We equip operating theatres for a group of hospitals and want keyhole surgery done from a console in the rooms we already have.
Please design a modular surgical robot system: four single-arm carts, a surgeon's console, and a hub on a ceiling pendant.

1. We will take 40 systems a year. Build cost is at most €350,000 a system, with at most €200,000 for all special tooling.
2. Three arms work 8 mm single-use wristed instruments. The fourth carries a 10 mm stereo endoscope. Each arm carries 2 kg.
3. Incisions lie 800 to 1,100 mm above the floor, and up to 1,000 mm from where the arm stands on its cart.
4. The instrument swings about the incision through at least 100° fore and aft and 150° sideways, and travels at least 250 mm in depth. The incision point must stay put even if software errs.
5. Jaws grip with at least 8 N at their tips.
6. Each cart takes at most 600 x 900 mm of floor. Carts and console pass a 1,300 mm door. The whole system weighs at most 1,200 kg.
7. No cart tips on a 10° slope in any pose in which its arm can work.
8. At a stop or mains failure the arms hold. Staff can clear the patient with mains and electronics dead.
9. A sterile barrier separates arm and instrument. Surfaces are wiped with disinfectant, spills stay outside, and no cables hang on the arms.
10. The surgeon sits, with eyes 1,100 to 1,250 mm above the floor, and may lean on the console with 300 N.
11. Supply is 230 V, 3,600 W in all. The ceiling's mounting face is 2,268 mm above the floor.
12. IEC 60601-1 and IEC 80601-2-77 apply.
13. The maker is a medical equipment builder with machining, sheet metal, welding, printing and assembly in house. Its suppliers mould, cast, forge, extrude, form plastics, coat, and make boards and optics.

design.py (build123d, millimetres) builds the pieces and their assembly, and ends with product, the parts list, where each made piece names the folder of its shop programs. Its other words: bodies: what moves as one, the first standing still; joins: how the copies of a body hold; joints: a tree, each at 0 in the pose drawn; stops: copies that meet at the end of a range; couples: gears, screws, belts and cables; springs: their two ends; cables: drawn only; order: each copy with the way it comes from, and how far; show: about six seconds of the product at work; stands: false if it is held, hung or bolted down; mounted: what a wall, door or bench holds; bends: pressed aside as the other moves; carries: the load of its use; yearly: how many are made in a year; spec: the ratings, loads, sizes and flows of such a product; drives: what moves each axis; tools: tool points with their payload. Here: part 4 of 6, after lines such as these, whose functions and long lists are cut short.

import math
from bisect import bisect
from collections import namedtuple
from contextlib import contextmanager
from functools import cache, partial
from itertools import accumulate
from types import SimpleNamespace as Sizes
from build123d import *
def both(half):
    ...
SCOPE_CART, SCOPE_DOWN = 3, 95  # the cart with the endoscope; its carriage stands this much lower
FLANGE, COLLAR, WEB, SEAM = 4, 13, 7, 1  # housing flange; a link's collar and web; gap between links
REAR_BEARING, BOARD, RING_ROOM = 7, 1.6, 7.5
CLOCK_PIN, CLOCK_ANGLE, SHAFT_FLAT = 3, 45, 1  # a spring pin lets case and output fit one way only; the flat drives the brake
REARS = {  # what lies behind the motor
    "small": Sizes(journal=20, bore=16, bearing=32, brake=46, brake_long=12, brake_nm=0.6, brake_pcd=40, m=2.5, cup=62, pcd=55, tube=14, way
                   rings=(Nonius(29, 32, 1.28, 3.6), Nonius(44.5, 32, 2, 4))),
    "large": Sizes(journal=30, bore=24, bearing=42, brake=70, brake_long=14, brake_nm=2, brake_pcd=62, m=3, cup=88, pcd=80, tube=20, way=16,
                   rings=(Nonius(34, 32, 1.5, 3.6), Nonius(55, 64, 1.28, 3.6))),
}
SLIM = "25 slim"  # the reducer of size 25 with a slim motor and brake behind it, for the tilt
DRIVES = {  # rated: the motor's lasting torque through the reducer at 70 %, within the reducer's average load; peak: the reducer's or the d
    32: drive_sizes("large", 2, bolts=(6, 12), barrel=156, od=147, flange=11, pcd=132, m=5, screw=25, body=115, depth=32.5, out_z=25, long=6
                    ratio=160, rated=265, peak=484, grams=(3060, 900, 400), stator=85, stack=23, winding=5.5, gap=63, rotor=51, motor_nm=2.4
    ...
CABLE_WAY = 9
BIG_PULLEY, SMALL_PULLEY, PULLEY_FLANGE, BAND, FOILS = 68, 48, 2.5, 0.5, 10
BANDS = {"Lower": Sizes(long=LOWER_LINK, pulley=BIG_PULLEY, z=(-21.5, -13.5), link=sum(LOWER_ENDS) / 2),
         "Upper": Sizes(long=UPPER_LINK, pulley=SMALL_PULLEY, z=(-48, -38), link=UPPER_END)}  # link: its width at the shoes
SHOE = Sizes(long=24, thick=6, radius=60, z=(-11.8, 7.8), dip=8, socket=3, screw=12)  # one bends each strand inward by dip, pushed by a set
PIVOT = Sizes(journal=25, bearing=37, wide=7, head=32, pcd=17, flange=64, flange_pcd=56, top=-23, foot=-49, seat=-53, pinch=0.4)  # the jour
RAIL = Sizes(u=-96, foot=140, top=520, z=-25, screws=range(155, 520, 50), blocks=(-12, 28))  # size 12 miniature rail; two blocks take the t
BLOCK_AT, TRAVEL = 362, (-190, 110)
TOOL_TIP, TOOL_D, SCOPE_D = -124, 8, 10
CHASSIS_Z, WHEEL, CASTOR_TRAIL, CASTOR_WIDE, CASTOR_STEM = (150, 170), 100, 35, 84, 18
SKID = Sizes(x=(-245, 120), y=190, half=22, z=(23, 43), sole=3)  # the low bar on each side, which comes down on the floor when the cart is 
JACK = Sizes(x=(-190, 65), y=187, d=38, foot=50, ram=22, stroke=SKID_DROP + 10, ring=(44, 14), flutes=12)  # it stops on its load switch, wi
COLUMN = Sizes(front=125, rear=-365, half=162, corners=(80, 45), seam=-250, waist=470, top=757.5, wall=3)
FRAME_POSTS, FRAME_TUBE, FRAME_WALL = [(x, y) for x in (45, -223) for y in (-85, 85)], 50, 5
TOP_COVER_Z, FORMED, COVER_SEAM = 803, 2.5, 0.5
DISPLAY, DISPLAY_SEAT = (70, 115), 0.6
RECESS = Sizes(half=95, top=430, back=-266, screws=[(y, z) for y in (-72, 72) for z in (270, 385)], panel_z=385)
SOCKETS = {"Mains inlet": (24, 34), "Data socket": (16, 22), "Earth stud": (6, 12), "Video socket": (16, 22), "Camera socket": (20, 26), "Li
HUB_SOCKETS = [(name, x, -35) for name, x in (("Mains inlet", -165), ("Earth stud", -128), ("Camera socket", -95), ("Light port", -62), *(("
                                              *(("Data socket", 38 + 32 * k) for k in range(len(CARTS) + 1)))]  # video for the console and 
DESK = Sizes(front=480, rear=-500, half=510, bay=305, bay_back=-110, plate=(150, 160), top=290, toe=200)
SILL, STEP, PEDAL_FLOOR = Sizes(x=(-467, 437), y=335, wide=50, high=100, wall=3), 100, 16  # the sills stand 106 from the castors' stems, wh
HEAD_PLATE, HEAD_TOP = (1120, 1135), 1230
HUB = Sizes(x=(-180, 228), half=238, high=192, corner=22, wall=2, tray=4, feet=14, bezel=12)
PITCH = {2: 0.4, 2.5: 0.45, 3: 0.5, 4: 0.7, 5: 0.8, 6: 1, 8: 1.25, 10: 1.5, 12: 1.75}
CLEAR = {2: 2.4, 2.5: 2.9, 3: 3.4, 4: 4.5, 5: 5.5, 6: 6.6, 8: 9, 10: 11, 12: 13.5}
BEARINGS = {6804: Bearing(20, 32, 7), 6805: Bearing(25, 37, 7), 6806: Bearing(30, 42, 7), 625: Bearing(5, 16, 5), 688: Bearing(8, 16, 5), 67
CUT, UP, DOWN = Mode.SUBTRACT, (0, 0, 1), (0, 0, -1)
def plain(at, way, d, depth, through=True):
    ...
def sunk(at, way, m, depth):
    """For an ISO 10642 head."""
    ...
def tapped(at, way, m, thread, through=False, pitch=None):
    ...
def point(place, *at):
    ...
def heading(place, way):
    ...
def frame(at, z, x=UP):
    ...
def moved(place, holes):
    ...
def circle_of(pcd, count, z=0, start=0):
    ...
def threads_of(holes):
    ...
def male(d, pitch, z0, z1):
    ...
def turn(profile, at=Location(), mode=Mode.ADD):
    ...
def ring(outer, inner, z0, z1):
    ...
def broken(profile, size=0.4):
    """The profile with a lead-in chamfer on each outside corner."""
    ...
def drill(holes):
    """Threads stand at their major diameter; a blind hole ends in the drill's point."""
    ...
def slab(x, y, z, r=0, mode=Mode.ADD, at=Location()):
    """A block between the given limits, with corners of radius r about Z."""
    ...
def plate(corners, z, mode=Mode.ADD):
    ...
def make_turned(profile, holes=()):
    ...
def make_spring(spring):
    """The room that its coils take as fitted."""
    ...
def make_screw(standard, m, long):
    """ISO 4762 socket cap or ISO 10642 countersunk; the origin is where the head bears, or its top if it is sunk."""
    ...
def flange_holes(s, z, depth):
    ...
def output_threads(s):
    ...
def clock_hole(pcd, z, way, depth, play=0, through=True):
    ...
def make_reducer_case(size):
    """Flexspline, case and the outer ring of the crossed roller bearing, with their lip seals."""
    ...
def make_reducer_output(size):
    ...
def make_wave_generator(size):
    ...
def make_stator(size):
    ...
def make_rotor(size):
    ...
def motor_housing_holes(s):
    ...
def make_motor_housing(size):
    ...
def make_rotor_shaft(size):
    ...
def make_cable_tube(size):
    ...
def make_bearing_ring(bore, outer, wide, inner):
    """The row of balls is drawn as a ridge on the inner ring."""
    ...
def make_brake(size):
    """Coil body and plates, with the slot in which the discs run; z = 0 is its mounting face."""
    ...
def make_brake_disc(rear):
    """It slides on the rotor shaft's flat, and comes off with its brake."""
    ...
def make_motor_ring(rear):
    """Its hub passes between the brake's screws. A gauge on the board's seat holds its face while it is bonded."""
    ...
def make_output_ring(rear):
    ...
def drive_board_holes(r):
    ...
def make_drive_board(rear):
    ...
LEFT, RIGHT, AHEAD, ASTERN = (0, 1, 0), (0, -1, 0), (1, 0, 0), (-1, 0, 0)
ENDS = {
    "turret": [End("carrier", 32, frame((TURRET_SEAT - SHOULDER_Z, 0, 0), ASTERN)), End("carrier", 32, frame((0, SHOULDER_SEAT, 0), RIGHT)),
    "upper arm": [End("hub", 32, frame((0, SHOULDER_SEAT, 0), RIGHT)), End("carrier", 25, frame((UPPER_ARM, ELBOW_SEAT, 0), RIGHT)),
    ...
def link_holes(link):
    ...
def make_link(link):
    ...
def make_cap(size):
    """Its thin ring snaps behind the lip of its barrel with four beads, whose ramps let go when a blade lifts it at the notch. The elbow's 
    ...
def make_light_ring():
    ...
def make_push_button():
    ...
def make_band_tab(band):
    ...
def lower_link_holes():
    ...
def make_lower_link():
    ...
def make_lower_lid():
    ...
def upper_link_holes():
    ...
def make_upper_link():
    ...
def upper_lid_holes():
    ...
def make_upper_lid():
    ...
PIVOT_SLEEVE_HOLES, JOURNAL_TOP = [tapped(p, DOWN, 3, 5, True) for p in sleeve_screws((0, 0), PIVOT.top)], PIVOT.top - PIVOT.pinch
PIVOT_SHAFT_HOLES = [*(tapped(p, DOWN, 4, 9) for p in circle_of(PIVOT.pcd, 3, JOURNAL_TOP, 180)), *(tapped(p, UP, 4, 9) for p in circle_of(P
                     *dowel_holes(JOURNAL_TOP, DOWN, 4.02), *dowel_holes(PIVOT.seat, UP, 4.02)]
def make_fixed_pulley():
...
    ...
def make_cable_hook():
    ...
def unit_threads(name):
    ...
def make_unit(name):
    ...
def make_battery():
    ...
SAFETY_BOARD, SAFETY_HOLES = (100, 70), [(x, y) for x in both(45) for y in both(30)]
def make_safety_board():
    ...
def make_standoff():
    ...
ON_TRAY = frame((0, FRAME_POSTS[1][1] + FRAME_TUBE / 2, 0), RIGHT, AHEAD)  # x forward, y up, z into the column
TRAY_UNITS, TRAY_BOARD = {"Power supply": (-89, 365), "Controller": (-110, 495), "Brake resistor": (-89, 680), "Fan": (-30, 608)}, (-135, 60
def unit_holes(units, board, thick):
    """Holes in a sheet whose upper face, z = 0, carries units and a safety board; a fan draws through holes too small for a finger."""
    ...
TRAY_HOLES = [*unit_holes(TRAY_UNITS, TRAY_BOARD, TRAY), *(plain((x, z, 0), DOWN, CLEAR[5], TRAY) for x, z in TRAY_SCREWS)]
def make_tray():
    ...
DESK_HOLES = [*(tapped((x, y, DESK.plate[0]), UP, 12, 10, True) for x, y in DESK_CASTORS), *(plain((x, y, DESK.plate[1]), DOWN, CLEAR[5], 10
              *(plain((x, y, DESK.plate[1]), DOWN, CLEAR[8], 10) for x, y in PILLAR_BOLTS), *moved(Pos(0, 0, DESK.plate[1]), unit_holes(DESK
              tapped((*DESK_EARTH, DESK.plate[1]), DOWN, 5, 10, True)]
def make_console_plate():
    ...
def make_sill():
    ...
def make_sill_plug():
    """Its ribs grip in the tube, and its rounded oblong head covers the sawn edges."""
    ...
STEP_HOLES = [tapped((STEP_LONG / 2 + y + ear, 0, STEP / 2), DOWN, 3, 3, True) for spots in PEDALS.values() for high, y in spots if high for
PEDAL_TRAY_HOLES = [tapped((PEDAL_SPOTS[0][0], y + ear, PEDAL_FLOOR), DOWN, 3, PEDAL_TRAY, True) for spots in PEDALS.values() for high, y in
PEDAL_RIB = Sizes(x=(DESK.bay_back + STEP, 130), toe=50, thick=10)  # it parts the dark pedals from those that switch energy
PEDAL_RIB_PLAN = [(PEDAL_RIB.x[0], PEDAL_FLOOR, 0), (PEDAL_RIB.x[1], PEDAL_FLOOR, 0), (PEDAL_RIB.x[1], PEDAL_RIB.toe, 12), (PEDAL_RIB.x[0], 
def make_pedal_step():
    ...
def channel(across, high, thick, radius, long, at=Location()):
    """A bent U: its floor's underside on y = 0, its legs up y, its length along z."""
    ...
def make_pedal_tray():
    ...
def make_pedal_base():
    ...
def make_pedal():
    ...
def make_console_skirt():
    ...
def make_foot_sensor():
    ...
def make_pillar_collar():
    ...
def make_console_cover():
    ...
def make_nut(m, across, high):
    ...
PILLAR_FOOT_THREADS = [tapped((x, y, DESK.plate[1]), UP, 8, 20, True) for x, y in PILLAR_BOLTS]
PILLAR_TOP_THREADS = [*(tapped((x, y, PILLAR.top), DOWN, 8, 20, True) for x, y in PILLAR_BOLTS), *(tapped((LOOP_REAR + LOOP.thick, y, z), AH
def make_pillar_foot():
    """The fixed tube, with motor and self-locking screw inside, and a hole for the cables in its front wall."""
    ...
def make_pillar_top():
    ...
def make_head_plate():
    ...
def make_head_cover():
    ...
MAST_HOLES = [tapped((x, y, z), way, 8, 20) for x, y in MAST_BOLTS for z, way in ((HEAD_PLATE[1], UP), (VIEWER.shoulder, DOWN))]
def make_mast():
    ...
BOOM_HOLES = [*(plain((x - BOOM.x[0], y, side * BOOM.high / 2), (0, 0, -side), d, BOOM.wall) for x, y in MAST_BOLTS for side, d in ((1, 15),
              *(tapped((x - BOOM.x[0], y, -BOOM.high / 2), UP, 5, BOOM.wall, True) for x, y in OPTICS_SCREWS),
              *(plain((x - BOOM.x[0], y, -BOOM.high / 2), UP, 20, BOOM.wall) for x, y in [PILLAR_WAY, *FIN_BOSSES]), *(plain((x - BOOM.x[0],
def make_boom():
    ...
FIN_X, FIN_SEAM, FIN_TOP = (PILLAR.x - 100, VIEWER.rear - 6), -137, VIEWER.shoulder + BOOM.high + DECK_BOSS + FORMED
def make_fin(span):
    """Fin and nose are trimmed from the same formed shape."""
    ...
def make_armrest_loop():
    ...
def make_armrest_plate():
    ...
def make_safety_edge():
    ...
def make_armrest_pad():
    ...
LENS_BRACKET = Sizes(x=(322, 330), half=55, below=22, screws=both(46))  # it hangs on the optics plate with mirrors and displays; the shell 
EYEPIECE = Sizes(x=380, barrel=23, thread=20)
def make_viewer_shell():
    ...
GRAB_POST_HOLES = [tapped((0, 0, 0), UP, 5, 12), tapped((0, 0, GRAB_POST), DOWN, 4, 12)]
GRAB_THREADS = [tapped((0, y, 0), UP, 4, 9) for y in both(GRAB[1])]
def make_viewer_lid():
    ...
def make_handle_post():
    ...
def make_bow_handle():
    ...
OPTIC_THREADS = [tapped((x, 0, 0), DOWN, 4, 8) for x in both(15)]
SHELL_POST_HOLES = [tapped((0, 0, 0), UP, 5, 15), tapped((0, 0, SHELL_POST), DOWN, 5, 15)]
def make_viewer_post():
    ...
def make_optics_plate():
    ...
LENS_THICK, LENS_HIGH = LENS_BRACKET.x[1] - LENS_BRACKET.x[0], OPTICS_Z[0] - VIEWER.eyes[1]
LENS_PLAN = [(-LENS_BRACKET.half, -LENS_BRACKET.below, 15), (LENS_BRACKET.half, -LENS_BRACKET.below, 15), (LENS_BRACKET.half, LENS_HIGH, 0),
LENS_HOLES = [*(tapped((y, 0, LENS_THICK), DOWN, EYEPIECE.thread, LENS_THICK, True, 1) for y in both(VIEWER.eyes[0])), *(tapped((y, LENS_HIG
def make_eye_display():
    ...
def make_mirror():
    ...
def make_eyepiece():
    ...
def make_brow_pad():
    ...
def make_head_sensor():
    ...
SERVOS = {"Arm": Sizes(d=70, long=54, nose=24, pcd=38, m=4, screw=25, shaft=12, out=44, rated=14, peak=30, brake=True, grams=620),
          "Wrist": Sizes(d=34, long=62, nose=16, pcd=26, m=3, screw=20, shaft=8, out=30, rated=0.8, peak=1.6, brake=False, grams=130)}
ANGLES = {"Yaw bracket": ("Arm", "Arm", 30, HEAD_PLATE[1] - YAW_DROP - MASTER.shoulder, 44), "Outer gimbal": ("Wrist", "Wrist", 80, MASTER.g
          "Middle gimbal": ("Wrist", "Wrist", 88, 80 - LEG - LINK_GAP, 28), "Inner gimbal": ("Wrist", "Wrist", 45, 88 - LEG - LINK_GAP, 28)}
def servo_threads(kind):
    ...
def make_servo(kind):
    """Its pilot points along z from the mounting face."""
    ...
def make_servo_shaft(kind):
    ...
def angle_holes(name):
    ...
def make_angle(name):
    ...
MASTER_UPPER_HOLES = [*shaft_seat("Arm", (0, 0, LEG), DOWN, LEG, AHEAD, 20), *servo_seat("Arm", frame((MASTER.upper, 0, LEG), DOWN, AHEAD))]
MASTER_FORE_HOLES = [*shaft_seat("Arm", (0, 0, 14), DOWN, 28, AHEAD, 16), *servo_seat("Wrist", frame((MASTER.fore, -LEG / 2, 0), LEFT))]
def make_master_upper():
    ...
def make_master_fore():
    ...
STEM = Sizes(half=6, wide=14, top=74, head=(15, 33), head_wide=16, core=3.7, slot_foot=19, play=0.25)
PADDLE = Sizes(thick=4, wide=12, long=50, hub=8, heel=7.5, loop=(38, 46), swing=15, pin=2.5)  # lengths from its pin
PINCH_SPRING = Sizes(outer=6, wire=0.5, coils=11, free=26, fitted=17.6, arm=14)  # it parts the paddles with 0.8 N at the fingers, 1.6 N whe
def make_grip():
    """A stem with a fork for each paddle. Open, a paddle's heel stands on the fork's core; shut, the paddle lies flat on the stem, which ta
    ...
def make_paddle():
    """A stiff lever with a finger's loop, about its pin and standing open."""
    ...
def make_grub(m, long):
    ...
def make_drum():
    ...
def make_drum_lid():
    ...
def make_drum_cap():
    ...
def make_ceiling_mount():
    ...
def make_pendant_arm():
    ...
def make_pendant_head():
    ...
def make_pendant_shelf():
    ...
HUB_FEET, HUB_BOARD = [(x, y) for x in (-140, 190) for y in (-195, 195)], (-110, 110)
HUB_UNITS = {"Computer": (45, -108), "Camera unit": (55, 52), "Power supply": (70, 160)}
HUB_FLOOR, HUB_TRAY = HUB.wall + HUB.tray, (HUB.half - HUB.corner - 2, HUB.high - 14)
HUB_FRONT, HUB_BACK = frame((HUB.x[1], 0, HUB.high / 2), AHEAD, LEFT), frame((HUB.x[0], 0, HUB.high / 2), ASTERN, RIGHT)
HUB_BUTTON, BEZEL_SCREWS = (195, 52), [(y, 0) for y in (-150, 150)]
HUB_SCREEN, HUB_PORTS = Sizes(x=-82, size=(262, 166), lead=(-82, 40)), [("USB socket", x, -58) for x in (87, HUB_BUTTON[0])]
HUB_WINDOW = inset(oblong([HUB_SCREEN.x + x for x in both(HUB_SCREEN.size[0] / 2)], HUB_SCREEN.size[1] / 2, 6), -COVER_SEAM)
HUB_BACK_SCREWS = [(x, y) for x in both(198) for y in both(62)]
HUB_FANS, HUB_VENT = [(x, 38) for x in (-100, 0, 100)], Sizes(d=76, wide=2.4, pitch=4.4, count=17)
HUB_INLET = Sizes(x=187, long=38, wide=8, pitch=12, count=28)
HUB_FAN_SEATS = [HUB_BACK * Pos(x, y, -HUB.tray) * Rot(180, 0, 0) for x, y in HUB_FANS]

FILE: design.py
# Case and back have an earth stud each, clinched in flush from outside, with the coat masked round it; z points into the hub
BOND = Sizes(m=4, long=10, lug=1)
HUB_BONDS = {"Hub case": frame((HUB.x[0] + 40, HUB.half, 125), RIGHT), "Hub back": HUB_BACK * Pos(13 - HUB.half, 0, HUB.wall) * Rot(180, 0, 0)}
HUB_TRAY_HOLES = [*moved(Pos(0, 0, HUB_FLOOR), unit_holes(HUB_UNITS, HUB_BOARD, HUB.tray)), *(tapped((x, y, HUB_FLOOR), DOWN, 4, HUB.tray, True) for x, y in HUB_FEET),
                  *moved(HUB_FRONT, [*(tapped((y, z, 0), DOWN, 4, HUB.tray, True) for y, z in BEZEL_SCREWS), *(plain((x, y, 0), DOWN, 18, HUB.tray) for *_, x, y in (HUB_BUTTON, HUB_SCREEN.lead, *HUB_PORTS))]),
                  *moved(HUB_BACK, [*socket_holes(HUB_SOCKETS, 0, HUB.tray), *(tapped((x, y, 0), DOWN, 4, HUB.tray, True) for x, y in HUB_BACK_SCREWS)]),
                  *(h for seat in HUB_FAN_SEATS for h in moved(seat, [sunk(t.at - t.way * HUB.tray, t.way, 4, HUB.tray) for t in unit_threads("Fan")]))]
HUB_LIP = 175


def hub_inlet_plan():
    with BuildSketch(mode=Mode.PRIVATE) as plan:
        with Locations((HUB_INLET.x, 0)), GridLocations(0, HUB_INLET.pitch, 1, HUB_INLET.count):
            SlotOverall(HUB_INLET.long, HUB_INLET.wide)
    return plan.sketch


def make_hub_tray():
    inlet = hub_inlet_plan()
    with BuildPart() as tray:
        channel(HUB.x, HUB_TRAY[1], HUB.tray, HUB.tray, both(HUB_TRAY[0]), frame((0, 0, HUB.wall), RIGHT, AHEAD))
        rise(inlet, (HUB.wall, HUB_FLOOR), CUT)
        for seat in HUB_FAN_SEATS:
            turn(ring(HUB_VENT.d, 0, -HUB.tray, 0), seat, CUT)
        drill(HUB_TRAY_HOLES)
    return tray.part


BOND_HOLES = [plain((0, 0, 0), UP, BOND.m, HUB.wall)]
HUB_CASE_HOLES = [*(plain((x, y, 0), UP, CLEAR[4], HUB.wall) for x, y in HUB_FEET), *moved(HUB_BONDS["Hub case"], BOND_HOLES)]
HUB_BACK_BOND = moved(HUB_BACK.inverse() * HUB_BONDS["Hub back"], BOND_HOLES)


def make_hub_case():
    along = frame((0, 0, HUB.high / 2), AHEAD, LEFT)
    with BuildPart() as case:
        slab(both(HUB.half), both(HUB.high / 2), HUB.x, HUB.corner, at=along)
        slab(both(HUB.half - HUB.wall), both(HUB.high / 2 - HUB.wall), HUB.x, HUB.corner - HUB.wall, CUT, along)
        slab(HUB.x, both(HUB_LIP), (-1, 5), mode=CUT)
        drill(HUB_CASE_HOLES)
    return case.part


HUB_BACK_HOLES = [*(plain((x, y, HUB.wall), DOWN, CLEAR[4], HUB.wall) for x, y in HUB_BACK_SCREWS), *(plain((x, y, HUB.wall), DOWN, SOCKETS[name][1] + 1, HUB.wall) for name, x, y in HUB_SOCKETS)]


def hub_back_plan():
    with BuildSketch() as plan:
        RectangleRounded(2 * HUB.half, HUB.high, HUB.corner)
        for k in range(HUB_VENT.count):
            off = (k - HUB_VENT.count // 2) * HUB_VENT.pitch
            with Locations([(x, y + off) for x, y in HUB_FANS]):
                SlotOverall(round(math.sqrt(HUB_VENT.d ** 2 - 4 * off ** 2)), HUB_VENT.wide, mode=CUT)
    return plan.sketch


def make_hub_back():
    """It closes the case all round; the fans' air leaves by slots too narrow for a 2.5 mm probe."""
    plan = hub_back_plan()
    with BuildPart() as back:
        extrude(plan, HUB.wall)
        drill(HUB_BACK_HOLES + HUB_BACK_BOND)
    return back.part


BEZEL_HOLES = [*(sunk((y, z, HUB.bezel), DOWN, 4, HUB.bezel) for y, z in BEZEL_SCREWS), tapped((*HUB_BUTTON, HUB.bezel), DOWN, 16, HUB.bezel, True, 1),
               *socket_holes(HUB_PORTS, HUB.bezel, HUB.bezel), plain((*HUB_SCREEN.lead, HUB.bezel), DOWN, 10, HUB.bezel)]
GLASS_HOLES = [plain((h.at.X, h.at.Y, 3), DOWN, h.tap + 0.5, 3) for h in BEZEL_HOLES if h.tap]


def make_hub_bezel():
    with BuildPart() as bezel:
        slab(both(HUB.half + 6), both(HUB.high / 2 + 6), (0, HUB.bezel), HUB.corner + 6)
        drill(BEZEL_HOLES)
    return bezel.part

def make_hub_glass():
    with BuildPart() as glass:
        slab(both(HUB.half), both(HUB.high / 2), (0, 3), HUB.corner)
        plate(HUB_WINDOW, (0, 3), CUT)
        drill(GLASS_HOLES)
    return glass.part


def make_foot():
    return make_turned([(4.4, 0), (30, 0), (25, -HUB.feet), (10, -HUB.feet), (10, -6), (4.4, -6)])


# ================================================================ the list of pieces
PIECES, SHAPES = {}, {}
AL, SHEET_AL, CAST_AL, STEEL, STAINLESS, ABS = "aluminium 6061-T6", "aluminium 5052-H32", "aluminium A356", "mild steel S235", "stainless steel 303", "ABS V0"
WHITE, GREY, BLACK, SILVER = "#ececec paint", "#9a9ca0 paint", "#141416 paint", "aluminium"


def made(name, shape, material, finish, holes=(), **more):
    SHAPES[name] = shape
    PIECES[name] = {"folder": name.lower().replace(" ", "_"), "material": material, "finish": finish, **({"threads": threads_of(holes)} if threads_of(holes) else {}), **more}


def bought(name, shape, sold_as, material, finish, grams, threads=(), **more):
    SHAPES[name] = shape
    PIECES[name] = {"bought": sold_as, "material": material, "finish": finish, "grams": grams, **({"threads": list(threads)} if threads else {}), **more}


def bearing(number, bore, outer, wide):
    for side in ("inner", "outer"):
        SHAPES[f"Bearing {number} {side}"] = partial(make_bearing_ring, bore, outer, wide, side == "inner")
        PIECES[f"Bearing {number} {side}"] = {"bought": f"sealed deep groove ball bearing {number}, {bore} x {outer} x {wide}", "material": "bearing steel", "finish": "bright steel", "grams": round((outer * outer - bore * bore) * wide / 480, 1)}


for number, sizes in BEARINGS.items():
    bearing(number, *sizes)
for size, s in DRIVES.items():
    gear = 25 if size == SLIM else size
    unit = f"strain wave reducer, high-torque hollow unit {gear} with crossed roller bearing and seals, {s.ratio} to 1, {DRIVES[gear].rated} N m average load, input hub {s.input_d}"
    brake = f"spring-applied hollow brake {s.r.brake_nm * s.discs:g} N m, {('one disc', 'two discs')[s.discs - 1]}, 48 V 6 W, {s.r.brake} x {s.brake_long}"
    motor = f"frameless torque motor {s.stator} x {s.stack}, 48 V, {s.motor_nm} N m"
    bought(f"Reducer case {size}", partial(make_reducer_case, size), unit, "alloy steel", "grey steel", s.grams[0])
    bought(f"Reducer output {size}", partial(make_reducer_output, size), unit, "bearing steel", "bright steel", s.grams[1], threads_of(output_threads(s)))
    bought(f"Wave generator {size}", partial(make_wave_generator, size), unit, "alloy steel", "bright steel", s.grams[2])
    bought(f"Stator {size}", partial(make_stator, size), motor, "laminated steel and copper", "copper", s.motor_grams[0])
    bought(f"Rotor {size}", partial(make_rotor, size), motor, "steel ring with neodymium magnets", "nickel", s.motor_grams[1])
    bought(f"Brake {s.brake}", partial(make_brake, size), brake, "steel", "blackened steel", s.r.grams * s.brake_long // s.r.brake_long)
    bought(f"Brake disc {s.brake}", partial(make_brake_disc, s.rear), brake, "steel with friction lining", "grey steel", s.r.grams // 8)
    made(f"Motor housing {size}", partial(make_motor_housing, size), AL, SILVER, motor_housing_holes(s))
    made(f"Rotor shaft {size}", partial(make_rotor_shaft, size), STAINLESS, "stainless steel")
    made(f"Cable tube {size}", partial(make_cable_tube, size), AL, SILVER)
    made(f"Cap {size}", partial(make_cap, size), "PA12", WHITE)
for name, long in (("Case pin", 20), ("Output pin", 10)):
    bought(name, partial(make_turned, broken(ring(CLOCK_PIN, 1.8, -long, 0), 0.2)), f"slotted spring pin ISO 8752, {CLOCK_PIN} x {long}", "spring steel", "blackened steel", 0.035 * long)
for rear, r in REARS.items():
    for name, shape, n, bore, grams in (("Motor", make_motor_ring, r.rings[1], r.journal, 30), ("Output", make_output_ring, r.rings[0], r.tube, 11)):
        bought(f"{name} ring {rear}", partial(shape, rear), f"absolute magnetic encoder ring {n.d}, bore {bore}, nonius with {n.pairs} pole pairs of {n.pole}", "steel and bonded ferrite", "blackened steel", grams)
    made(f"Drive board {rear}", partial(make_drive_board, rear), "FR4", "green")
for link in ENDS:
    made(link.capitalize(), partial(make_link, link), CAST_AL, WHITE, link_holes(link))
bought("Light ring", make_light_ring, "LED light ring 128, 24 V 2 W, potted", "PC", "#77747e plastic", 35)
bought("Push button", make_push_button, "sealed push button 16 mm, two poles, 48 V", "PA6", "#c4c6ca plastic", 15, male(16, 1, 0, -12))
bought("Release button", make_push_button, "sealed hold-to-run push button 16 mm, two changeover contacts, 48 V 1 A, with coil suppressor", "PA6", "#2a2b2e plastic", 15, male(16, 1, 0, -12))
made("Lower link", make_lower_link, AL, WHITE, lower_link_holes())
made("Lower lid", make_lower_lid, AL, WHITE)
made("Upper link", make_upper_link, AL, WHITE, upper_link_holes())
made("Upper lid", make_upper_lid, AL, WHITE, upper_lid_holes())
made("Fixed pulley", make_fixed_pulley, STAINLESS, "stainless steel")
made("Moving pulley", make_moving_pulley, AL, SILVER)
made("Pivot sleeve", make_pivot_sleeve, AL, SILVER, PIVOT_SLEEVE_HOLES)
made("Pivot shaft", make_pivot_shaft, STAINLESS, "stainless steel", PIVOT_SHAFT_HOLES)
bought("Cable liner", partial(make_turned, ring(CABLE_WAY - 0.1, CABLE_WAY - 2, PIVOT.seat, -15.5)), "nylon tube 9 x 7, cut to length", "PA6", "white plastic", 1)
made("Pivot keeper", make_pivot_keeper, AL, SILVER)
made("Band shoe", make_band_shoe, "acetal (POM)", "white plastic")
for name, b in BANDS.items():
    wide, around = b.z[1] - b.z[0], round(2 * b.long + math.pi * b.pulley)
    sold_as = f"laminated steel drive belt {wide} x {BAND} of {FOILS} endless foils, {around} long, with two welded drive tabs"
    bought(f"{name} band", partial(make_band, name), sold_as, "stainless steel 301", "stainless steel", round(0.0079 * around * wide * BAND), flexible=True)
    bought(f"{name} band tab", partial(make_band_tab, name), sold_as, "stainless steel 301", "stainless steel", 0.19 * wide)
bought("Bearing spacer", partial(make_turned, ring(PIVOT.journal + 3, PIVOT.journal + 0.1, PIVOT.foot + PIVOT.wide, PIVOT.top - PIVOT.wide)), "ground spacer ring 25 x 28 x 12, matched to its pair for 150 N of preload", "steel", "bright steel", 11)
SHAPES["Holder dowel"], PIECES["Holder dowel"] = partial(make_turned, broken(ring(3, 0, 0, 12))), {"bought": "ISO2338 3x12"}
SHAPES["Dowel"], PIECES["Dowel"] = partial(make_turned, broken(ring(4, 0, 0, 10))), {"bought": "ISO2338 4x10"}
made("Spar", make_spar, AL, WHITE, spar_holes())
made("Spar cover", make_spar_cover, ABS, WHITE, spar_cover_holes())
made("Spar cap", make_spar_cap, "PA12", WHITE)
made("Knuckle cap", make_knuckle_cap, AL, WHITE)
for kind, block in (("Tool", BLOCK_AT), ("Scope", BLOCK_AT - SCOPE_DOWN)):
    for name, side in (("left", 1), ("right", -1)):
        bought(f"{kind} lip {name}", partial(make_slot_lip, side, block), "self-adhesive sealing lip 12 x 0.4, cut to length", "silicone rubber", "#55575c rubber", 2, flexible=True)
GUIDE = f"profile rail with two carriages, miniature 12, {RAIL.top - RAIL.foot} long"
bought("Rail", make_rail, GUIDE, "stainless steel", "bright steel", 243)
bought("Rail block", make_rail_block, GUIDE, "stainless steel", "bright steel", 34, threads_of(BLOCK_THREADS))
made("Spindle bracket", make_spindle_bracket, AL, SILVER, spindle_bracket_holes())
SPINDLE_DRIVE = "ball screw spindle drive 8 x 2 with 26 mm brushless servo motor, driver, encoder and brake, 48 V 60 W"
bought("Slide motor", make_slide_motor, SPINDLE_DRIVE, "steel", "blackened steel", 240, threads_of(SLIDE_MOTOR_THREADS))
bought("Ball screw", make_ball_screw, SPINDLE_DRIVE, "bearing steel", "bright steel", 150)
bought("Ball nut", make_ball_nut, SPINDLE_DRIVE, "bearing steel", "bright steel", 25)
made("Slide arm", make_slide_arm, AL, SILVER, slide_arm_holes())
made("Motor plate", make_motor_plate, AL, SILVER, MOTOR_PLATE_HOLES)
made("Carriage lid", make_carriage_lid, AL, SILVER)
made("Carriage cover", make_carriage_cover, "PA12", WHITE)
TOOL_MOTOR = "brushless planetary gear motor 16 mm, 44 to 1, 48 V, 0.3 N m, with driver, encoders on motor and output, and a 4 mm ball spline shaft with its preloaded nut"
bought("Tool motor", make_tool_motor, TOOL_MOTOR, "steel", "blackened steel", 60, male(10, 1, 0, MOTOR_NOSE))
bought("Tool motor shaft", make_tool_motor_shaft, TOOL_MOTOR, "steel", "bright steel", 1)
bought("Spline nut", make_spline_nut, TOOL_MOTOR, "steel", "bright steel", 3)
made("Drive disc", make_drive_disc, AL, SILVER)
made("Drive spring", partial(make_spring, DRIVER_SPRING), "stainless steel 304", "stainless steel")
made("Coupling disc", make_coupling_disc, "PA12", "#ececec plastic")
made("Adapter floor", make_adapter_floor, "PC", "#b4b6ba plastic")
made("Sterile adapter", make_sterile_adapter, "PA12", "#b4b6ba plastic")
made("Tool chassis", make_tool_chassis, "PA12", "#d8d8da plastic")
made("Tool frame", make_tool_frame, "PA12", "#d8d8da plastic")
made("Tool cover", make_tool_cover, "PA12", "#ececec plastic")
for m, (d, long) in INSERTS.items():
    bought(f"Insert M{m}", partial(make_turned, ring(d, m, -long, 0)), f"knurled heat-set insert M{m} x {long}", "brass", "brass", 0.1 * m, threads_of([tapped((0, 0, 0), DOWN, m, long, True)]))
made("Tool spindle", make_tool_spindle, AL, SILVER)
made("Roll spool", partial(make_spool, ROLL_SPOOL, SPOOL_GROOVE, ROLL_SPOOL_HOLES), AL, SILVER)
made("Capstan", partial(make_spool, CAPSTAN_PROFILE, CAPSTAN.drum, CAPSTAN_HOLES), AL, SILVER, CAPSTAN_HOLES)
made("Scope spool", partial(make_spool, SCOPE_SPOOL, SCOPE_GROOVE, SCOPE_SPOOL_HOLES), AL, SILVER, SCOPE_SPOOL_HOLES)
made("Scope chassis", make_scope_chassis, "PA12", "#d8d8da plastic")
made("Scope frame", make_scope_frame, "PA12", "#d8d8da plastic")
made("Scope cover", make_scope_cover, "PA12", "#2a2b2e plastic")
bought("Eyelet", make_eyelet, "polished ceramic wire guide trumpet, bore 5, mouth radius 5", "alumina", "#e8d8d0 plastic", 1)
bought("Tool shaft", make_tool_shaft, "pultruded and ground glass-fibre tube 8 x 6.4, cut to length", "glass-fibre epoxy", "black plastic", 20)
made("Clevis", make_clevis, "stainless steel 304", "stainless steel")
made("Wrist", make_wrist, "stainless steel 304", "stainless steel")
for name in LANES:
    made(name, partial(make_jaw, name), STAINLESS, "stainless steel")
for name, long in (("Wrist pin", 7.8), ("Jaw pin", 6.4)):
    bought(name, partial(make_pin, IDLER.pin, long), f"ground stainless pin {IDLER.pin} x {long}", "stainless steel 304", "bright steel", 0.1)
bought("Idler", make_idler, "miniature cable sheave 4.2 x 0.72, bore 1.54", "stainless steel", "bright steel", 0.06)
bought("Jaw washer", partial(make_turned, ring(5.6, IDLER.pin + 0.05, *both(TRACK.washer / 2 - 0.01))), "stainless shim washer 5.6 x 1.55", "stainless steel", "bright steel", 0.01)
bought("Tendon nipple", partial(make_turned, ring(TRACK.nipple, 0, 0.05, 1.95)), "barrel nipple 1.2, swaged on a 0.5 tungsten tendon", "stainless steel", "bright steel", 0.02)
bought("Roll nipple", partial(make_turned, broken(ring(ANCHOR.d, 0, -ANCHOR.sunk, ANCHOR.long - ANCHOR.sunk), 0.2)), f"barrel nipple {ANCHOR.d}, swaged on a 0.5 tungsten tendon", "stainless steel", "bright steel", 0.1)
bought("Tendon seal", make_tendon_seal, "six-lumen silicone cord 5.6, cut to 6", "silicone", "#d0d2d6 rubber", 0.15)
made("Cannula collar", partial(make_turned, CANNULA_COLLAR), "PPSU", "#d8d8da plastic")
for tool in (TOOL_D, SCOPE_D):
    made(f"Cannula {tool}", partial(make_cannula, tool), "stainless steel 316", "stainless steel")
    bought(f"Port seal {tool}", partial(make_port_seal, tool), f"single-use snap-on trocar seal {tool} mm", "silicone", "#d0d2d6 rubber", 9)
made("Cannula holder", make_cannula_holder, "aluminium 7075-T6", "#8e9094 aluminium", HOLDER_HOLES)
made("Cannula strap", make_cannula_strap, "aluminium 7075-T6", "#8e9094 aluminium")
bought("Clamp lever", make_clamp_lever, "adjustable clamping lever M4 x 16, stainless", "stainless steel", "stainless steel", 22, male(4, 0.7, 0, -16))
bought("Endoscope", make_endoscope, "3D endoscope 10 mm, 30 degrees, with camera head and light guide post", "stainless steel", "#2a2b2e paint", 900)
CASTOR = "twin-wheel medical castor 100, total lock, M12 stem, 110 kg"
bought("Castor", make_castor_body, CASTOR, "PA6-GF30 and steel", "black plastic", 600, male(12, 1.75, CHASSIS_Z[0], CHASSIS_Z[0] + CASTOR_STEM))
bought("Castor hubs", make_castor_hubs, CASTOR, "PA6", "#c0c2c6 plastic", 200)
bought("Castor tyre", make_castor_tyre, CASTOR, "polyurethane", "#1c1c1e plastic", 90)
made("Chassis", make_chassis, STEEL, BLACK, CHASSIS_HOLES)
made("Ballast", make_ballast, STEEL, BLACK)
made("Keel", make_keel, "cast iron", BLACK, KEEL_HOLES + KICK_THREADS)
made("Kick plate", partial(make_flat, KICK_PLAN, KICK_Z, KICK_HOLES), STEEL, BLACK)
FLOOR_JACK = f"electric floor lock actuator 24 V 10 W, 300 N, {JACK.stroke} stroke, self-locking to 2500 N, with driver, load switch, hand release ring and return spring, M12 stem"
bought("Jack", make_jack, FLOOR_JACK, "steel", BLACK, 480, male(12, 1.75, CHASSIS_Z[0], CHASSIS_Z[0] + CASTOR_STEM))
bought("Jack ram", make_jack_ram, FLOOR_JACK, "steel", "blackened steel", 150, threads_of(RAM_THREAD))
made("Skid", partial(make_flat, SKID_PLAN, SKID.z, SKID_HOLES), STEEL, BLACK)
made("Skid sole", partial(make_flat, SKID_PLAN, SOLE_Z), "rubber NBR", "black rubber")
made("Tread plate", make_tread_plate, ABS, WHITE)
made("Skirt", make_skirt, ABS, "#141416 plastic")
made("Deck", make_deck, ABS, WHITE)
made("Deck boss", partial(make_boss, DECK_BOSS), ABS, "white plastic", BOSS_HOLES)
made("Frame post", make_frame_post, STEEL, BLACK, frame_post_holes())
made("Top plate", make_top_plate, STEEL, BLACK, top_plate_holes())
made("Front cover", make_front_cover, ABS, WHITE)
made("Rear cover", make_rear_cover, ABS, WHITE)
made("Rear hood", make_rear_hood, ABS, WHITE)
made("Seam strip", partial(make_flat, SEAM_STRIP, (0, COLUMN.wall)), ABS, "white plastic")
made("Cover block", make_cover_block, ABS, "white plastic")
made("Recess", make_recess, ABS, WHITE)
for name, holes in (("Connector panel", PANEL_HOLES), ("Console panel", DESK_PANEL_HOLES)):
    made(name, partial(make_flat, PANEL_PLAN, (0, 3), holes), AL, BLACK, holes)
for name, sold_as, grams in (("Mains inlet", "locking mains inlet 250 V with two fuses T 6.3 A, M24", 45), ("Data socket", "circular panel socket M16, 8 poles, data and stop loop", 25), ("Earth stud", "equipotential stud DIN 42801 with toothed lock washer", 12),
                             ("Video socket", "keyed panel socket M16 for two optical fibres, 3G-SDI", 25), ("Camera socket", "keyed push-pull panel socket M20 for a stereo camera head", 40), ("Light port", "panel port M16 for an endoscope's light guide", 25),
                             ("USB socket", "round panel socket M12, USB-C", 12)):
    bought(name, partial(make_socket, name), sold_as, "brass", "nickel", grams, male(SOCKETS[name][0], 1, 0, -22))
RECESS_GAP = FRAME_POSTS[2][0] - FRAME_TUBE / 2 - RECESS.back
bought("Spacer", partial(make_spacer, RECESS_GAP), "spacer sleeve 10 x 5.3 x 18", "aluminium", SILVER, 3)
bought("Handle washer", partial(make_spacer, FORMED), "spacer sleeve 10 x 5.3 x 2.5", "aluminium", SILVER, 0.4)
made("Top cover", make_top_cover, ABS, WHITE)
bought("Turret seal", make_turret_seal, "V-ring seal VL-160, for shafts of 155 to 165", "rubber EPDM", "#d4d5d8 rubber", 18)
made("Handle", make_handle, SHEET_AL, GREY, HANDLE_HOLES)
STOP = "low-profile medical emergency stop switch, M16, two NC contacts"
bought("Stop button", make_stop_button, STOP, "PA6", "#c4c6ca plastic", 14, male(16, 1, 0, -12))
bought("Stop head", make_stop_head, STOP, "PA6", "#c0281e plastic", 7)
bought("Panel nut", make_panel_nut, "panel nut M16 x 1", "PA6", "black plastic", 2, threads_of([tapped((0, 0, 0), UP, 16, 4, True, 1)]))
bought("Display", partial(make_screen, *DISPLAY), "touch display module 4.3 inch, 24 V 2 W", "glass", "#101012 plastic", 80)
made("Cable hook", make_cable_hook, "PA12", GREY)
for name, sold_as, finish, grams in (("Power supply", "medical power supply 100-240 V, input limited to 600 W, 48 V 600 W and 24 V 100 W, with charger that adds the battery's current at peaks", SILVER, 1100), ("Controller", "fanless motion controller 24 V 15 W, EtherCAT and CAN", "#3a3c40 paint", 700),
                                     ("Brake resistor", "brake resistor 10 ohm 100 W with chopper", SILVER, 180), ("Fan", "fan 80 mm, 48 V 2 W", "black plastic", 90),
                                     ("Computer", "medical video and control computer 48 V 120 W, five EtherCAT ports, stereo video in and two out", "#3a3c40 paint", 2800),
                                     ("Camera unit", "stereo endoscope camera control module with LED light source, 48 V 90 W", "#3a3c40 paint", 1500),
                                     ("Video receiver", "two-channel optical 3G-SDI receiver and display driver, 24 V 15 W", "#3a3c40 paint", 250)):
    bought(name, partial(make_unit, name), sold_as, "PBT" if name == "Fan" else "aluminium", finish, grams, threads_of(unit_threads(name)))
bought("Battery", make_battery, "LiFePO4 backup battery 48 V 6 Ah with 15 A fuse, a second outlet fused 1 A, protection board and thermistor", "ABS", "#24406a plastic", 3200)
made("Safety board", make_safety_board, "FR4", "green")
bought("Standoff", make_standoff, "hexagon standoff M3 x 10, male and female", "brass", "nickel", 2, male(3, 0.5, 0, -5) + threads_of([tapped((0, 0, 10), DOWN, 3, 7)]))
made("Tray", make_tray, "galvanised steel DX51D", "zinc steel", TRAY_HOLES)

made("Console plate", make_console_plate, STEEL, BLACK, DESK_HOLES)
made("Sill", make_sill, STEEL, BLACK)
bought("Sill plug", make_sill_plug, f"ribbed end plug for box tube {SILL.high} x {SILL.wide} x {SILL.wall}", "LDPE", "#141416 plastic", 24)
made("Pedal tray", make_pedal_tray, STEEL, BLACK, PEDAL_TRAY_HOLES)
made("Pedal rib", partial(make_flat, PEDAL_RIB_PLAN, both(PEDAL_RIB.thick / 2)), STEEL, BLACK)
made("Pedal step", make_pedal_step, STEEL, BLACK, STEP_HOLES)
FOOT_SWITCH = "sealed medical foot switch, 24 V, with return spring"
bought("Pedal base", make_pedal_base, FOOT_SWITCH, "PA6", "black plastic", 110)
for colour, finish in (("Yellow", "#d8a020 plastic"), ("Blue", "#2848b8 plastic"), ("Dark", "#222226 plastic")):
    bought(f"{colour} pedal", make_pedal, FOOT_SWITCH, "PA6", finish, 80)
made("Console skirt", make_console_skirt, ABS, "#141416 plastic")
made("Console cover", make_console_cover, ABS, WHITE)
BOSSES = {"Console boss": DESK.top - DESK.plate[1] - 2 * FORMED, "Lid boss": HEAD_TOP - FORMED - HEAD_PLATE[1]}
for name, long in BOSSES.items():
    made(name, partial(make_boss, long), ABS, "white plastic", BOSS_HOLES)
for name, standard, m, across, high in (("Nut M4", "ISO4032", 4, 7, 3.2), ("Nut M5", "ISO4032", 5, 8, 4.7), ("Nut M6", "ISO4032", 6, 10, 5.2), ("Lock nut", "ISO4035", 12, 18, 6)):
    SHAPES[name], PIECES[name] = partial(make_nut, m, across, high), {"bought": f"{standard} M{m}"}
for name, m, long in (("Set screw", 4, 6), ("Shoe screw", 4, SHOE.screw), ("Stud", 4, 20), ("Set screw M3x3", 3, 3), ("Set screw M3x5", 3, 5)):
    SHAPES[name], PIECES[name] = partial(make_grub, m, long), {"bought": f"ISO4026 M{m}x{long}"}
LIFT = "telescopic lifting column actuator 48 V, 2000 N, 200 stroke, self-locking, with cable duct"
bought("Pillar foot", make_pillar_foot, LIFT, "aluminium", "#d4d5d8 paint", 14000, threads_of(PILLAR_FOOT_THREADS))
bought("Pillar top", make_pillar_top, LIFT, "aluminium", "#d4d5d8 paint", 9000, threads_of(PILLAR_TOP_THREADS))
made("Head plate", make_head_plate, AL, SILVER)
made("Head cover", make_head_cover, ABS, WHITE)
made("Mast", make_mast, AL, SILVER, MAST_HOLES)
made("Boom", make_boom, AL, SILVER, BOOM_HOLES)
made("Pillar collar", make_pillar_collar, ABS, WHITE)
made("Fin", partial(make_fin, (FIN_X[0], FIN_SEAM - 0.75)), ABS, WHITE)
made("Fin nose", partial(make_fin, (FIN_SEAM + 0.75, FIN_X[1])), ABS, WHITE)
made("Armrest loop", make_armrest_loop, SHEET_AL, WHITE)
made("Armrest plate", make_armrest_plate, SHEET_AL, WHITE)
made("Armrest pad", make_armrest_pad, "foam", "#141416 rubber")
bought("Safety edge", make_safety_edge, "self-adhesive pressure-sensitive safety edge 18 x 6, 660 long, trips at 25 N, 8.2 kohm monitored", "rubber EPDM", "#d4d5d8 rubber", 70)
made("Viewer shell", make_viewer_shell, ABS, WHITE)
made("Viewer post", make_viewer_post, AL, SILVER, SHELL_POST_HOLES)

made("Handle post", make_handle_post, AL, SILVER, GRAB_POST_HOLES)
made("Viewer lid", make_viewer_lid, ABS, WHITE)
bought("Bow handle", make_bow_handle, "low bow handle, 84 between M4 threads", "aluminium", "#55575c paint", 45, threads_of(GRAB_THREADS))
made("Optics plate", make_optics_plate, AL, BLACK)
bought("Eye display", make_eye_display, "5.5 inch 1080p display module on its mount, 24 V 4 W", "aluminium and glass", "black plastic", 260, threads_of(OPTIC_THREADS))
bought("Mirror", make_mirror, "first-surface mirror 56 on an adjustable 45 degree mount", "aluminium and glass", "chrome", 220, threads_of(OPTIC_THREADS))
made("Lens bracket", partial(make_flat, LENS_PLAN, (0, LENS_THICK), LENS_HOLES), AL, SILVER, LENS_HOLES)
bought("Eyepiece", make_eyepiece, "wide-field eyepiece with eye cup, eye box 14 wide, M20 x 1", "aluminium and glass", "black plastic", 80, male(EYEPIECE.thread, 1, *(x - EYEPIECE.x for x in LENS_BRACKET.x[::-1])))
made("Brow pad", make_brow_pad, "foam", "#141416 rubber")
bought("Foot sensor", make_foot_sensor, "two-zone infrared presence sensor 24 V", "PC", "#b4b6ba plastic", 8)
bought("Head sensor", make_head_sensor, "infrared presence sensor 24 V", "PC", "black plastic", 2)
for kind, s in SERVOS.items():
    sold_as = f"backdrivable brushless servo actuator {s.d} mm with planetary gear, encoder and driver, 48 V, {s.rated} N m" + ", with a spring-applied brake that holds 16 N m" * s.brake
    bought(f"{kind} servo", partial(make_servo, kind), sold_as, "aluminium", "#b8babe paint" if kind == "Arm" else "#2a2b2e paint", s.grams, threads_of(servo_threads(kind)))
    bought(f"{kind} servo shaft", partial(make_servo_shaft, kind), sold_as, "steel", "bright steel", round(s.shaft ** 2 / 4))
for name in ANGLES:
    made(name, partial(make_angle, name), AL, SILVER, angle_holes(name))
made("Master upper", make_master_upper, AL, SILVER, MASTER_UPPER_HOLES)
made("Master fore", make_master_fore, AL, SILVER, MASTER_FORE_HOLES)
made("Grip", make_grip, "PA12", "#b4b6ba plastic")
made("Paddle", make_paddle, "PA12", "#b4b6ba plastic")
made("Pinch spring", partial(make_spring, PINCH_SPRING), "stainless steel 304", "stainless steel")
bought("Paddle pin", partial(make_turned, broken(ring(PADDLE.pin, 0, *both(STEM.head_wide / 2)), 0.3)), f"knurled hinge pin {PADDLE.pin} x {STEM.head_wide}", "stainless steel", "bright steel", 0.6)
bought("Pinch sensor", partial(make_turned, ring(5, 0, -5, 5)), "linear Hall sensor in a 5 mm sleeve, 5 V", "brass", "nickel", 1)
SHAPES["Magnet"], PIECES["Magnet"] = partial(make_turned, ring(4, 0, 0, 2)), {"bought": "MAGNET 4x2"}
made("Drum", make_drum, ABS, WHITE)
made("Drum lid", make_drum_lid, ABS, "white plastic")
made("Drum cap", make_drum_cap, "PA12", WHITE)
BOOM_SET = "single-arm ceiling pendant with friction brakes, two posts and two shelves, 80 kg load"
for name, shape, grams in (("Ceiling mount", make_ceiling_mount, 12000), ("Pendant arm", make_pendant_arm, 14000), ("Pendant head", make_pendant_head, 22000), ("Pendant shelf", make_pendant_shelf, 7000)):
    bought(name, shape, BOOM_SET, "aluminium", "#dcdde0 paint", grams)
made("Hub tray", make_hub_tray, SHEET_AL, SILVER, HUB_TRAY_HOLES)
made("Hub case", make_hub_case, SHEET_AL, "#d4d5d8 paint")
made("Hub back", make_hub_back, SHEET_AL, "#d4d5d8 paint")
bought("Bond stud", partial(make_turned, [(0, 0), (BOND.m + 0.04, 0), (BOND.m + 0.04, HUB.wall), (BOND.m, HUB.wall), (BOND.m, BOND.long), (0, BOND.long)]), f"ribbed self-clinching flush stud M{BOND.m} x {BOND.long}",
       "stainless steel", "stainless steel", 1.2, male(BOND.m, PITCH[BOND.m], HUB.wall, BOND.long))
bought("Earth lug", partial(make_turned, ring(9, BOND.m + 0.3, 0, BOND.lug)), f"toothed ring terminal M{BOND.m}, crimped on its earth wire", "tinned copper", "nickel", 0.5)
made("Hub bezel", make_hub_bezel, ABS, WHITE, BEZEL_HOLES)
bought("Hub display", partial(make_screen, *HUB_SCREEN.size), "touch display module 11.6 inch, USB-C, 5 V 6 W", "glass", "#26272a plastic", 380)
made("Hub glass", make_hub_glass, "acrylic", "#0c0c0e plastic")
bought("Foot", make_foot, "screw-on equipment foot 30 x 14 with steel washer", "PA6", "black plastic", 9)


# ================================================================ putting it together
PLACES, BODIES, JOINS, JOINTS, COUPLES, DRIVEN, CABLES, TOOLS, CARRIES, HELD, BENDS, SPRINGS, STOPS, STEPS = {}, {"room": []}, [], [], [], [], [], [], [], [], [], [], [], [[]]
BELOW, CAP, SUNK = DOWN, "ISO4762", "ISO10642"


def numbers(vector):
    return [round(v, 5) for v in vector]


def copy(piece, place, body):
    PLACES.setdefault(piece, []).append(place)
    name = f"{piece}-{len(PLACES[piece])}"
    BODIES.setdefault(body, []).append(name)
    return name


def step(names, place, come, far):
    """The next step of the order: from the way come, in the coordinates of place."""
    STEPS[-1].append({"put": names, "from": numbers(heading(place, come)), "travel": far} if STEPS[-1] else {"put": names})
    return names


def reached(place, *moves):
    """The last step begins round a corner: these moves lead on outward."""
    last = STEPS[-1][-1]
    last["path"] = [[v * last["travel"] for v in last.pop("from")], *(numbers(heading(place, way)) for way in moves)]
    del last["travel"]


def put(piece, place, body, come=UP, far=150, to=None, by=None):
    name = step([copy(piece, place, body)], place, come, far)[0]
    if to:
        JOINS.append([name, to, by])
    return name


def put_unit(parts, come=UP, far=150):
    """Several copies (piece, place, body) in one step."""
    return step([copy(*part) for part in parts], parts[0][1], come, far)


def screws(m, long, places, body, standard=CAP):
    """Those in metal take threadlocker; those of the reducers are class 12.9."""
    piece = f"{'Sunk screw' if standard == SUNK else 'Screw'} M{m}x{long}"
    SHAPES[piece], PIECES[piece] = partial(make_screw, standard, m, long), {"bought": f"{standard} M{m}x{long}"}
    return put_unit([(piece, place, body) for place in places], UP, long + 5)


def heads(place, holes, lift=0):
    """Screws that enter these holes at their mouths, or this much above."""
    return [place * Location(Plane(h.at - h.way * lift, z_dir=-h.way)) for h in holes]


def flipped(place, spots, z):
    """Screws that are driven upward, their heads at z."""
    return [place * Pos(x, y, z) * Rot(180, 0, 0) for x, y in spots]


@contextmanager
def group(name, place, come=UP, far=200):
    STEPS.append([])
    yield
    steps = STEPS.pop()
    STEPS[-1].append({"group": name, "steps": steps})
    STEPS[-1].append({"put": ["@" + name], "from": numbers(heading(place, come)), "travel": far} if len(STEPS[-1]) > 1 else {"put": ["@" + name]})


def joint(name, on, moves, place, span=None, axis=UP, kind="hinge", **more):
    JOINTS.append({"name": name, "type": kind, "on": on, "moves": moves, "at": numbers(place.position), "axis": numbers(heading(place, axis)), **({"range": list(span)} if span else {}), **more})


def via(body, place, *points):
    return [[body, numbers(point(place, *at)), numbers(heading(place, Vector(way).normalized()))] for at, way in points]


def backward(points):
    return [[body, at, [-v for v in way]] for body, at, way in points[::-1]]


def cable(d, *runs, finish="black rubber"):
    CABLES.append({"d": d, "finish": finish, "through": [p for run in runs for p in run]})


PLUG_HIGH, POWER_CORE = 4.5, 1.8  # AWG 16 in ETFE, 1.3 mm2, for 15 A
RELEASE_SPLICE = 28  # this far from the turret's axis the release cable parts: two cores to the brake's coil, two to its plug on the board


def out_of_board(size, at, body, d):
    """From the drive board's inner plug into the cable tube."""
    s, bend = DRIVES[size], 3 * d + 1
    z = s.board_z - BOARD - PLUG_HIGH
    return via(body, at, ((0, -bend - 3, z), LEFT), ((0, -bend, z), LEFT), ((0, 0, z + bend), UP))


def bus(d):
    """Diameter, offset and colour of the arm's three cables: signals and 24 V, with a single core of the 48 V on each side."""
    return [(d, 0, "black rubber"), *((POWER_CORE, side * (d + POWER_CORE) / 2, finish) for side, finish in ((1, "red rubber"), (-1, "blue rubber")))]


def rim_plug(size, at, body, way):
    """At the drive board's outer plug."""
    s = DRIVES[size]
    return via(body, at, ((-0.28 * s.r.cup, 0.3 * s.r.cup, s.board_z - BOARD - PLUG_HIGH), way))


def cartridge(name, size, at, out_at, carrier, hub, axis, inverted=False, pulley_at=None, released=False):
    """Builds a cartridge on the bench and bolts it into its link. at: its place in that link; out_at: the same as the hub link sees it. Inverted, it rides on the link that it turns.
    pulley_at: the place of a fixed pulley under the same screws, which is returned. Released, its brake is wired through the release button."""
    s, r, spin, under = DRIVES[size], DRIVES[size].r, f"{name} rotor", PULLEY_FLANGE if pulley_at else 0
    with group(f"{name} cartridge", at, UP, 160):
        case, output, wave = put_unit([(f"Reducer case {size}", at, carrier), (f"Reducer output {size}", out_at, hub), (f"Wave generator {size}", at, spin)])
        shaft = put(f"Rotor shaft {size}", at, spin, BELOW, 30, wave, "glue")
        rotor = put(f"Rotor {size}", at, spin, BELOW, 70, shaft, "glue")
        with group(f"{name} motor", at, BELOW, 120):
            housing = put(f"Motor housing {size}", at, carrier)
            stator = put(f"Stator {size}", at, carrier, UP, 90, housing, "glue")
        seat, number = at * Pos(0, 0, s.brake_z), {20: 6804, 30: 6806}[r.journal]
        outer, inner = put_unit([(f"Bearing {number} outer", seat, carrier), (f"Bearing {number} inner", seat, spin)], BELOW, 40)
        _, disc = put_unit([(f"Brake {s.brake}", seat, carrier), (f"Brake disc {s.brake}", seat, spin)], BELOW, 40)
        JOINS.extend([[outer, housing, "glue"], [inner, shaft, "press"]])
        screws(r.m, {12: 16, 14: 20, 17: 22, 19: 25}[s.brake_long], [at * Pos(p) * Rot(180, 0, 0) for p in circle_of(r.brake_pcd, 3, s.ring_z, 30)], carrier)
        put(f"Motor ring {s.rear}", at * Pos(0, 0, s.ring_z), spin, BELOW, 20, shaft, "glue")  # both rings take a low-strength compound, so that a puller frees them
        tube = put(f"Cable tube {size}", out_at, hub, UP, 140, output, "glue")
        put(f"Output ring {s.rear}", out_at * Pos(0, 0, s.ring_z), hub, BELOW, 20, tube, "glue")
        board = at * Pos(0, 0, s.board_z) * Rot(0, 180, 0)
        put(f"Drive board {s.rear}", board, carrier, UP, 20)
        screws(2.5, 8, [board * Pos(x, y, BOARD) for x, y, _ in drive_board_holes(r)], carrier)
        put("Case pin", at * Pos(clock_hole(s.pcd, s.flange + under, DOWN, 0).at), carrier, UP, 25, case, "press")
        put("Output pin", out_at * Pos(clock_hole(s.out_pcd, s.out_z + 4, DOWN, 0).at), hub, UP, 12, output, "press")
    pulley = put("Fixed pulley", pulley_at, carrier, BELOW, 30) if pulley_at else None
    screws(s.m, s.screw + (5 if pulley_at else 0), heads(at, flange_holes(s, s.flange + under, 0)), carrier)
    joint(spin, carrier, spin, at, axis=axis)
    COUPLES.append({"follows": spin, "drive": name, "ratio": -s.ratio, "between": [wave, case if inverted else output], "unit": True})
    DRIVEN.append({"joint": name, "by": [stator, rotor], "rated": s.rated, "peak": s.peak, "speed": 60 if size == 17 else 30, "brake": True})
    for side, d, z, start, leads in ((1, 1.5, s.wall_z + 3, s.stator / 2 - 2.5, {-1.55: "red", 0: "yellow", 1.55: "black"}), (-1, 1.2, s.brake_z - 6, r.brake / 2, {-0.65: "red", 0.65: "black"})):  # motor, brake
        skin, low, out, back = max(s.stator + 8, r.cup) / 2 if side > 0 else r.cup / 2, s.board_z - BOARD - 2, (side, 0, 0), (-side, 0, 0)
        way = [(start, z, out), (skin - 1, z, out), (skin + 4.5, z - 5.5, DOWN), (skin + 4.5, low + 5.5, DOWN), (skin - 1, low, back), (r.cup / 2 - 4, low, back)]
        if released and side < 0:  # past the board's plug, into the release cable
            way[-1] = (RELEASE_SPLICE, s.board_z - BOARD - PLUG_HIGH, back)
        for y, colour in leads.items():
            cable(d, via(carrier, at, *(((side * x, y, level), toward) for x, level, toward in way)), finish=f"{colour} rubber")
    return pulley


def output_screws(size, out_at, body, thick=WEB, long=None):
    s = DRIVES[size]
    screws(s.out_m, long or s.out_screw, heads(out_at, output_threads(s), thick), body)


def cap(end, link_at, link, body):
    name = put(f"Cap {end.size}", link_at * end.at, body, UP, 30, link, "snap")
    if end.size == 25:
        put("Light ring", link_at * end.at, body, UP, 30, name, "glue")


def electrics(at, units, board, thick, body):
    """Units and a safety board on a sheet whose upper face is z = 0 of at."""
    for name, (x, y) in units.items():
        put(name, at * Pos(x, y, 0), body, UP, 80)
        screws(4, 2 * (thick // 2) + 6, heads(at * Pos(x, y, 0), unit_threads(name), thick), body)
    seats = [at * Pos(board[0] + x, board[1] + y, 0) for x, y in SAFETY_HOLES]
    put_unit([("Standoff", seat, body) for seat in seats], UP, 20)
    put("Safety board", at * Pos(*board, 10), body, UP, 40)
    screws(3, 6, [seat * Pos(0, 0, 10 + BOARD) for seat in seats], body)


def castor(at):
    """Its stem takes threadlocker."""
    axle = at * frame((-CASTOR_TRAIL, 0, WHEEL / 2), LEFT)
    put_unit([("Castor", at, "room"), ("Castor hubs", axle, "room"), ("Castor tyre", axle, "room"), ("Castor tyre", axle * Rot(180, 0, 0), "room")], BELOW, 30)


def stop_button(name, at, wall, body, out=(-80, 0, 0)):
    put_unit([("Stop button", at, body), ("Stop head", at, name)], UP, 50)
    joint(name, body, name, at, (0, 4), BELOW, "slide")
    put("Panel nut", at * Pos(0, 0, -wall - 4), body, BELOW, 36)
    reached(at, (0, 0, -10), tuple(out))


def sockets(face, spots, thick, body):
    put_unit([(name, face * Pos(x, y, 0), body) for name, x, y in spots], UP, 30)
    put_unit([("Nut M6", face * Pos(x, y, -thick - 5.2), body) for name, x, y in spots if name == "Earth stud"], BELOW, 22)


def bush(place, hole, long, on, body):
    """It lines a hole in metal that cables pass; its flange lies on z = 0."""
    name = f"Cable bush {hole}x{long}"
    bought(name, partial(make_turned, [(hole - 3, 1.5), (hole + 4, 1.5), (hole + 4, 0), (hole - 0.1, 0), (hole - 0.1, -long), (hole - 3, -long)]), f"nylon cable bush for a {hole} hole, {long} long", "PA6", "black plastic", 2)
    put(name, place, body, UP, long + 3, on, "glue")


def skid(name, at, side):
    """Two jacks press it on the floor and lock there; the castors keep the rest of the weight."""
    jacks = [put_unit([("Jack", at * Pos(x, side * JACK.y), "room"), ("Jack ram", at * Pos(x, side * JACK.y), name)], BELOW, 30) for x in JACK.x]
    place = at * Pos(sum(SKID.x) / 2, side * SKID.y) * Rot(0, 0, 90 - 90 * side)
    bar = put("Skid", place, name, BELOW, 15)
    screws(8, 35, heads(place, SKID_HOLES), name, SUNK)
    put("Skid sole", place, name, BELOW, 15, bar, "glue")
    joint(name, "room", name, at * Pos(JACK.x[0], side * JACK.y, JACK.foot + 10), (0, JACK.stroke), BELOW, "slide")
    DRIVEN.append({"joint": name, "by": jacks[0], "rated": 300, "peak": 400, "speed": 8})
    cx, cz = TRAY_UNITS["Controller"]
    for k, x in enumerate(JACK.x):
        low, riser = CHASSIS_Z[1] + 14, -150 + 110 * k
        cable(3, via("room", at, ((x, side * JACK.y, CHASSIS_Z[0] + CASTOR_STEM), UP), ((x, side * (JACK.y - 16), low), (0, -side, 0)), ((riser, side * 120, low), (0, -side, 0)), ((riser, side * 60, 240), UP), ((riser, side * 58, 290), UP), ((riser, 30 + 10 * side, 420), UP)),
              via("room", at * ON_TRAY, ((cx - 30 + 80 * k + 4 * side, cz - 44, 45), BELOW)))
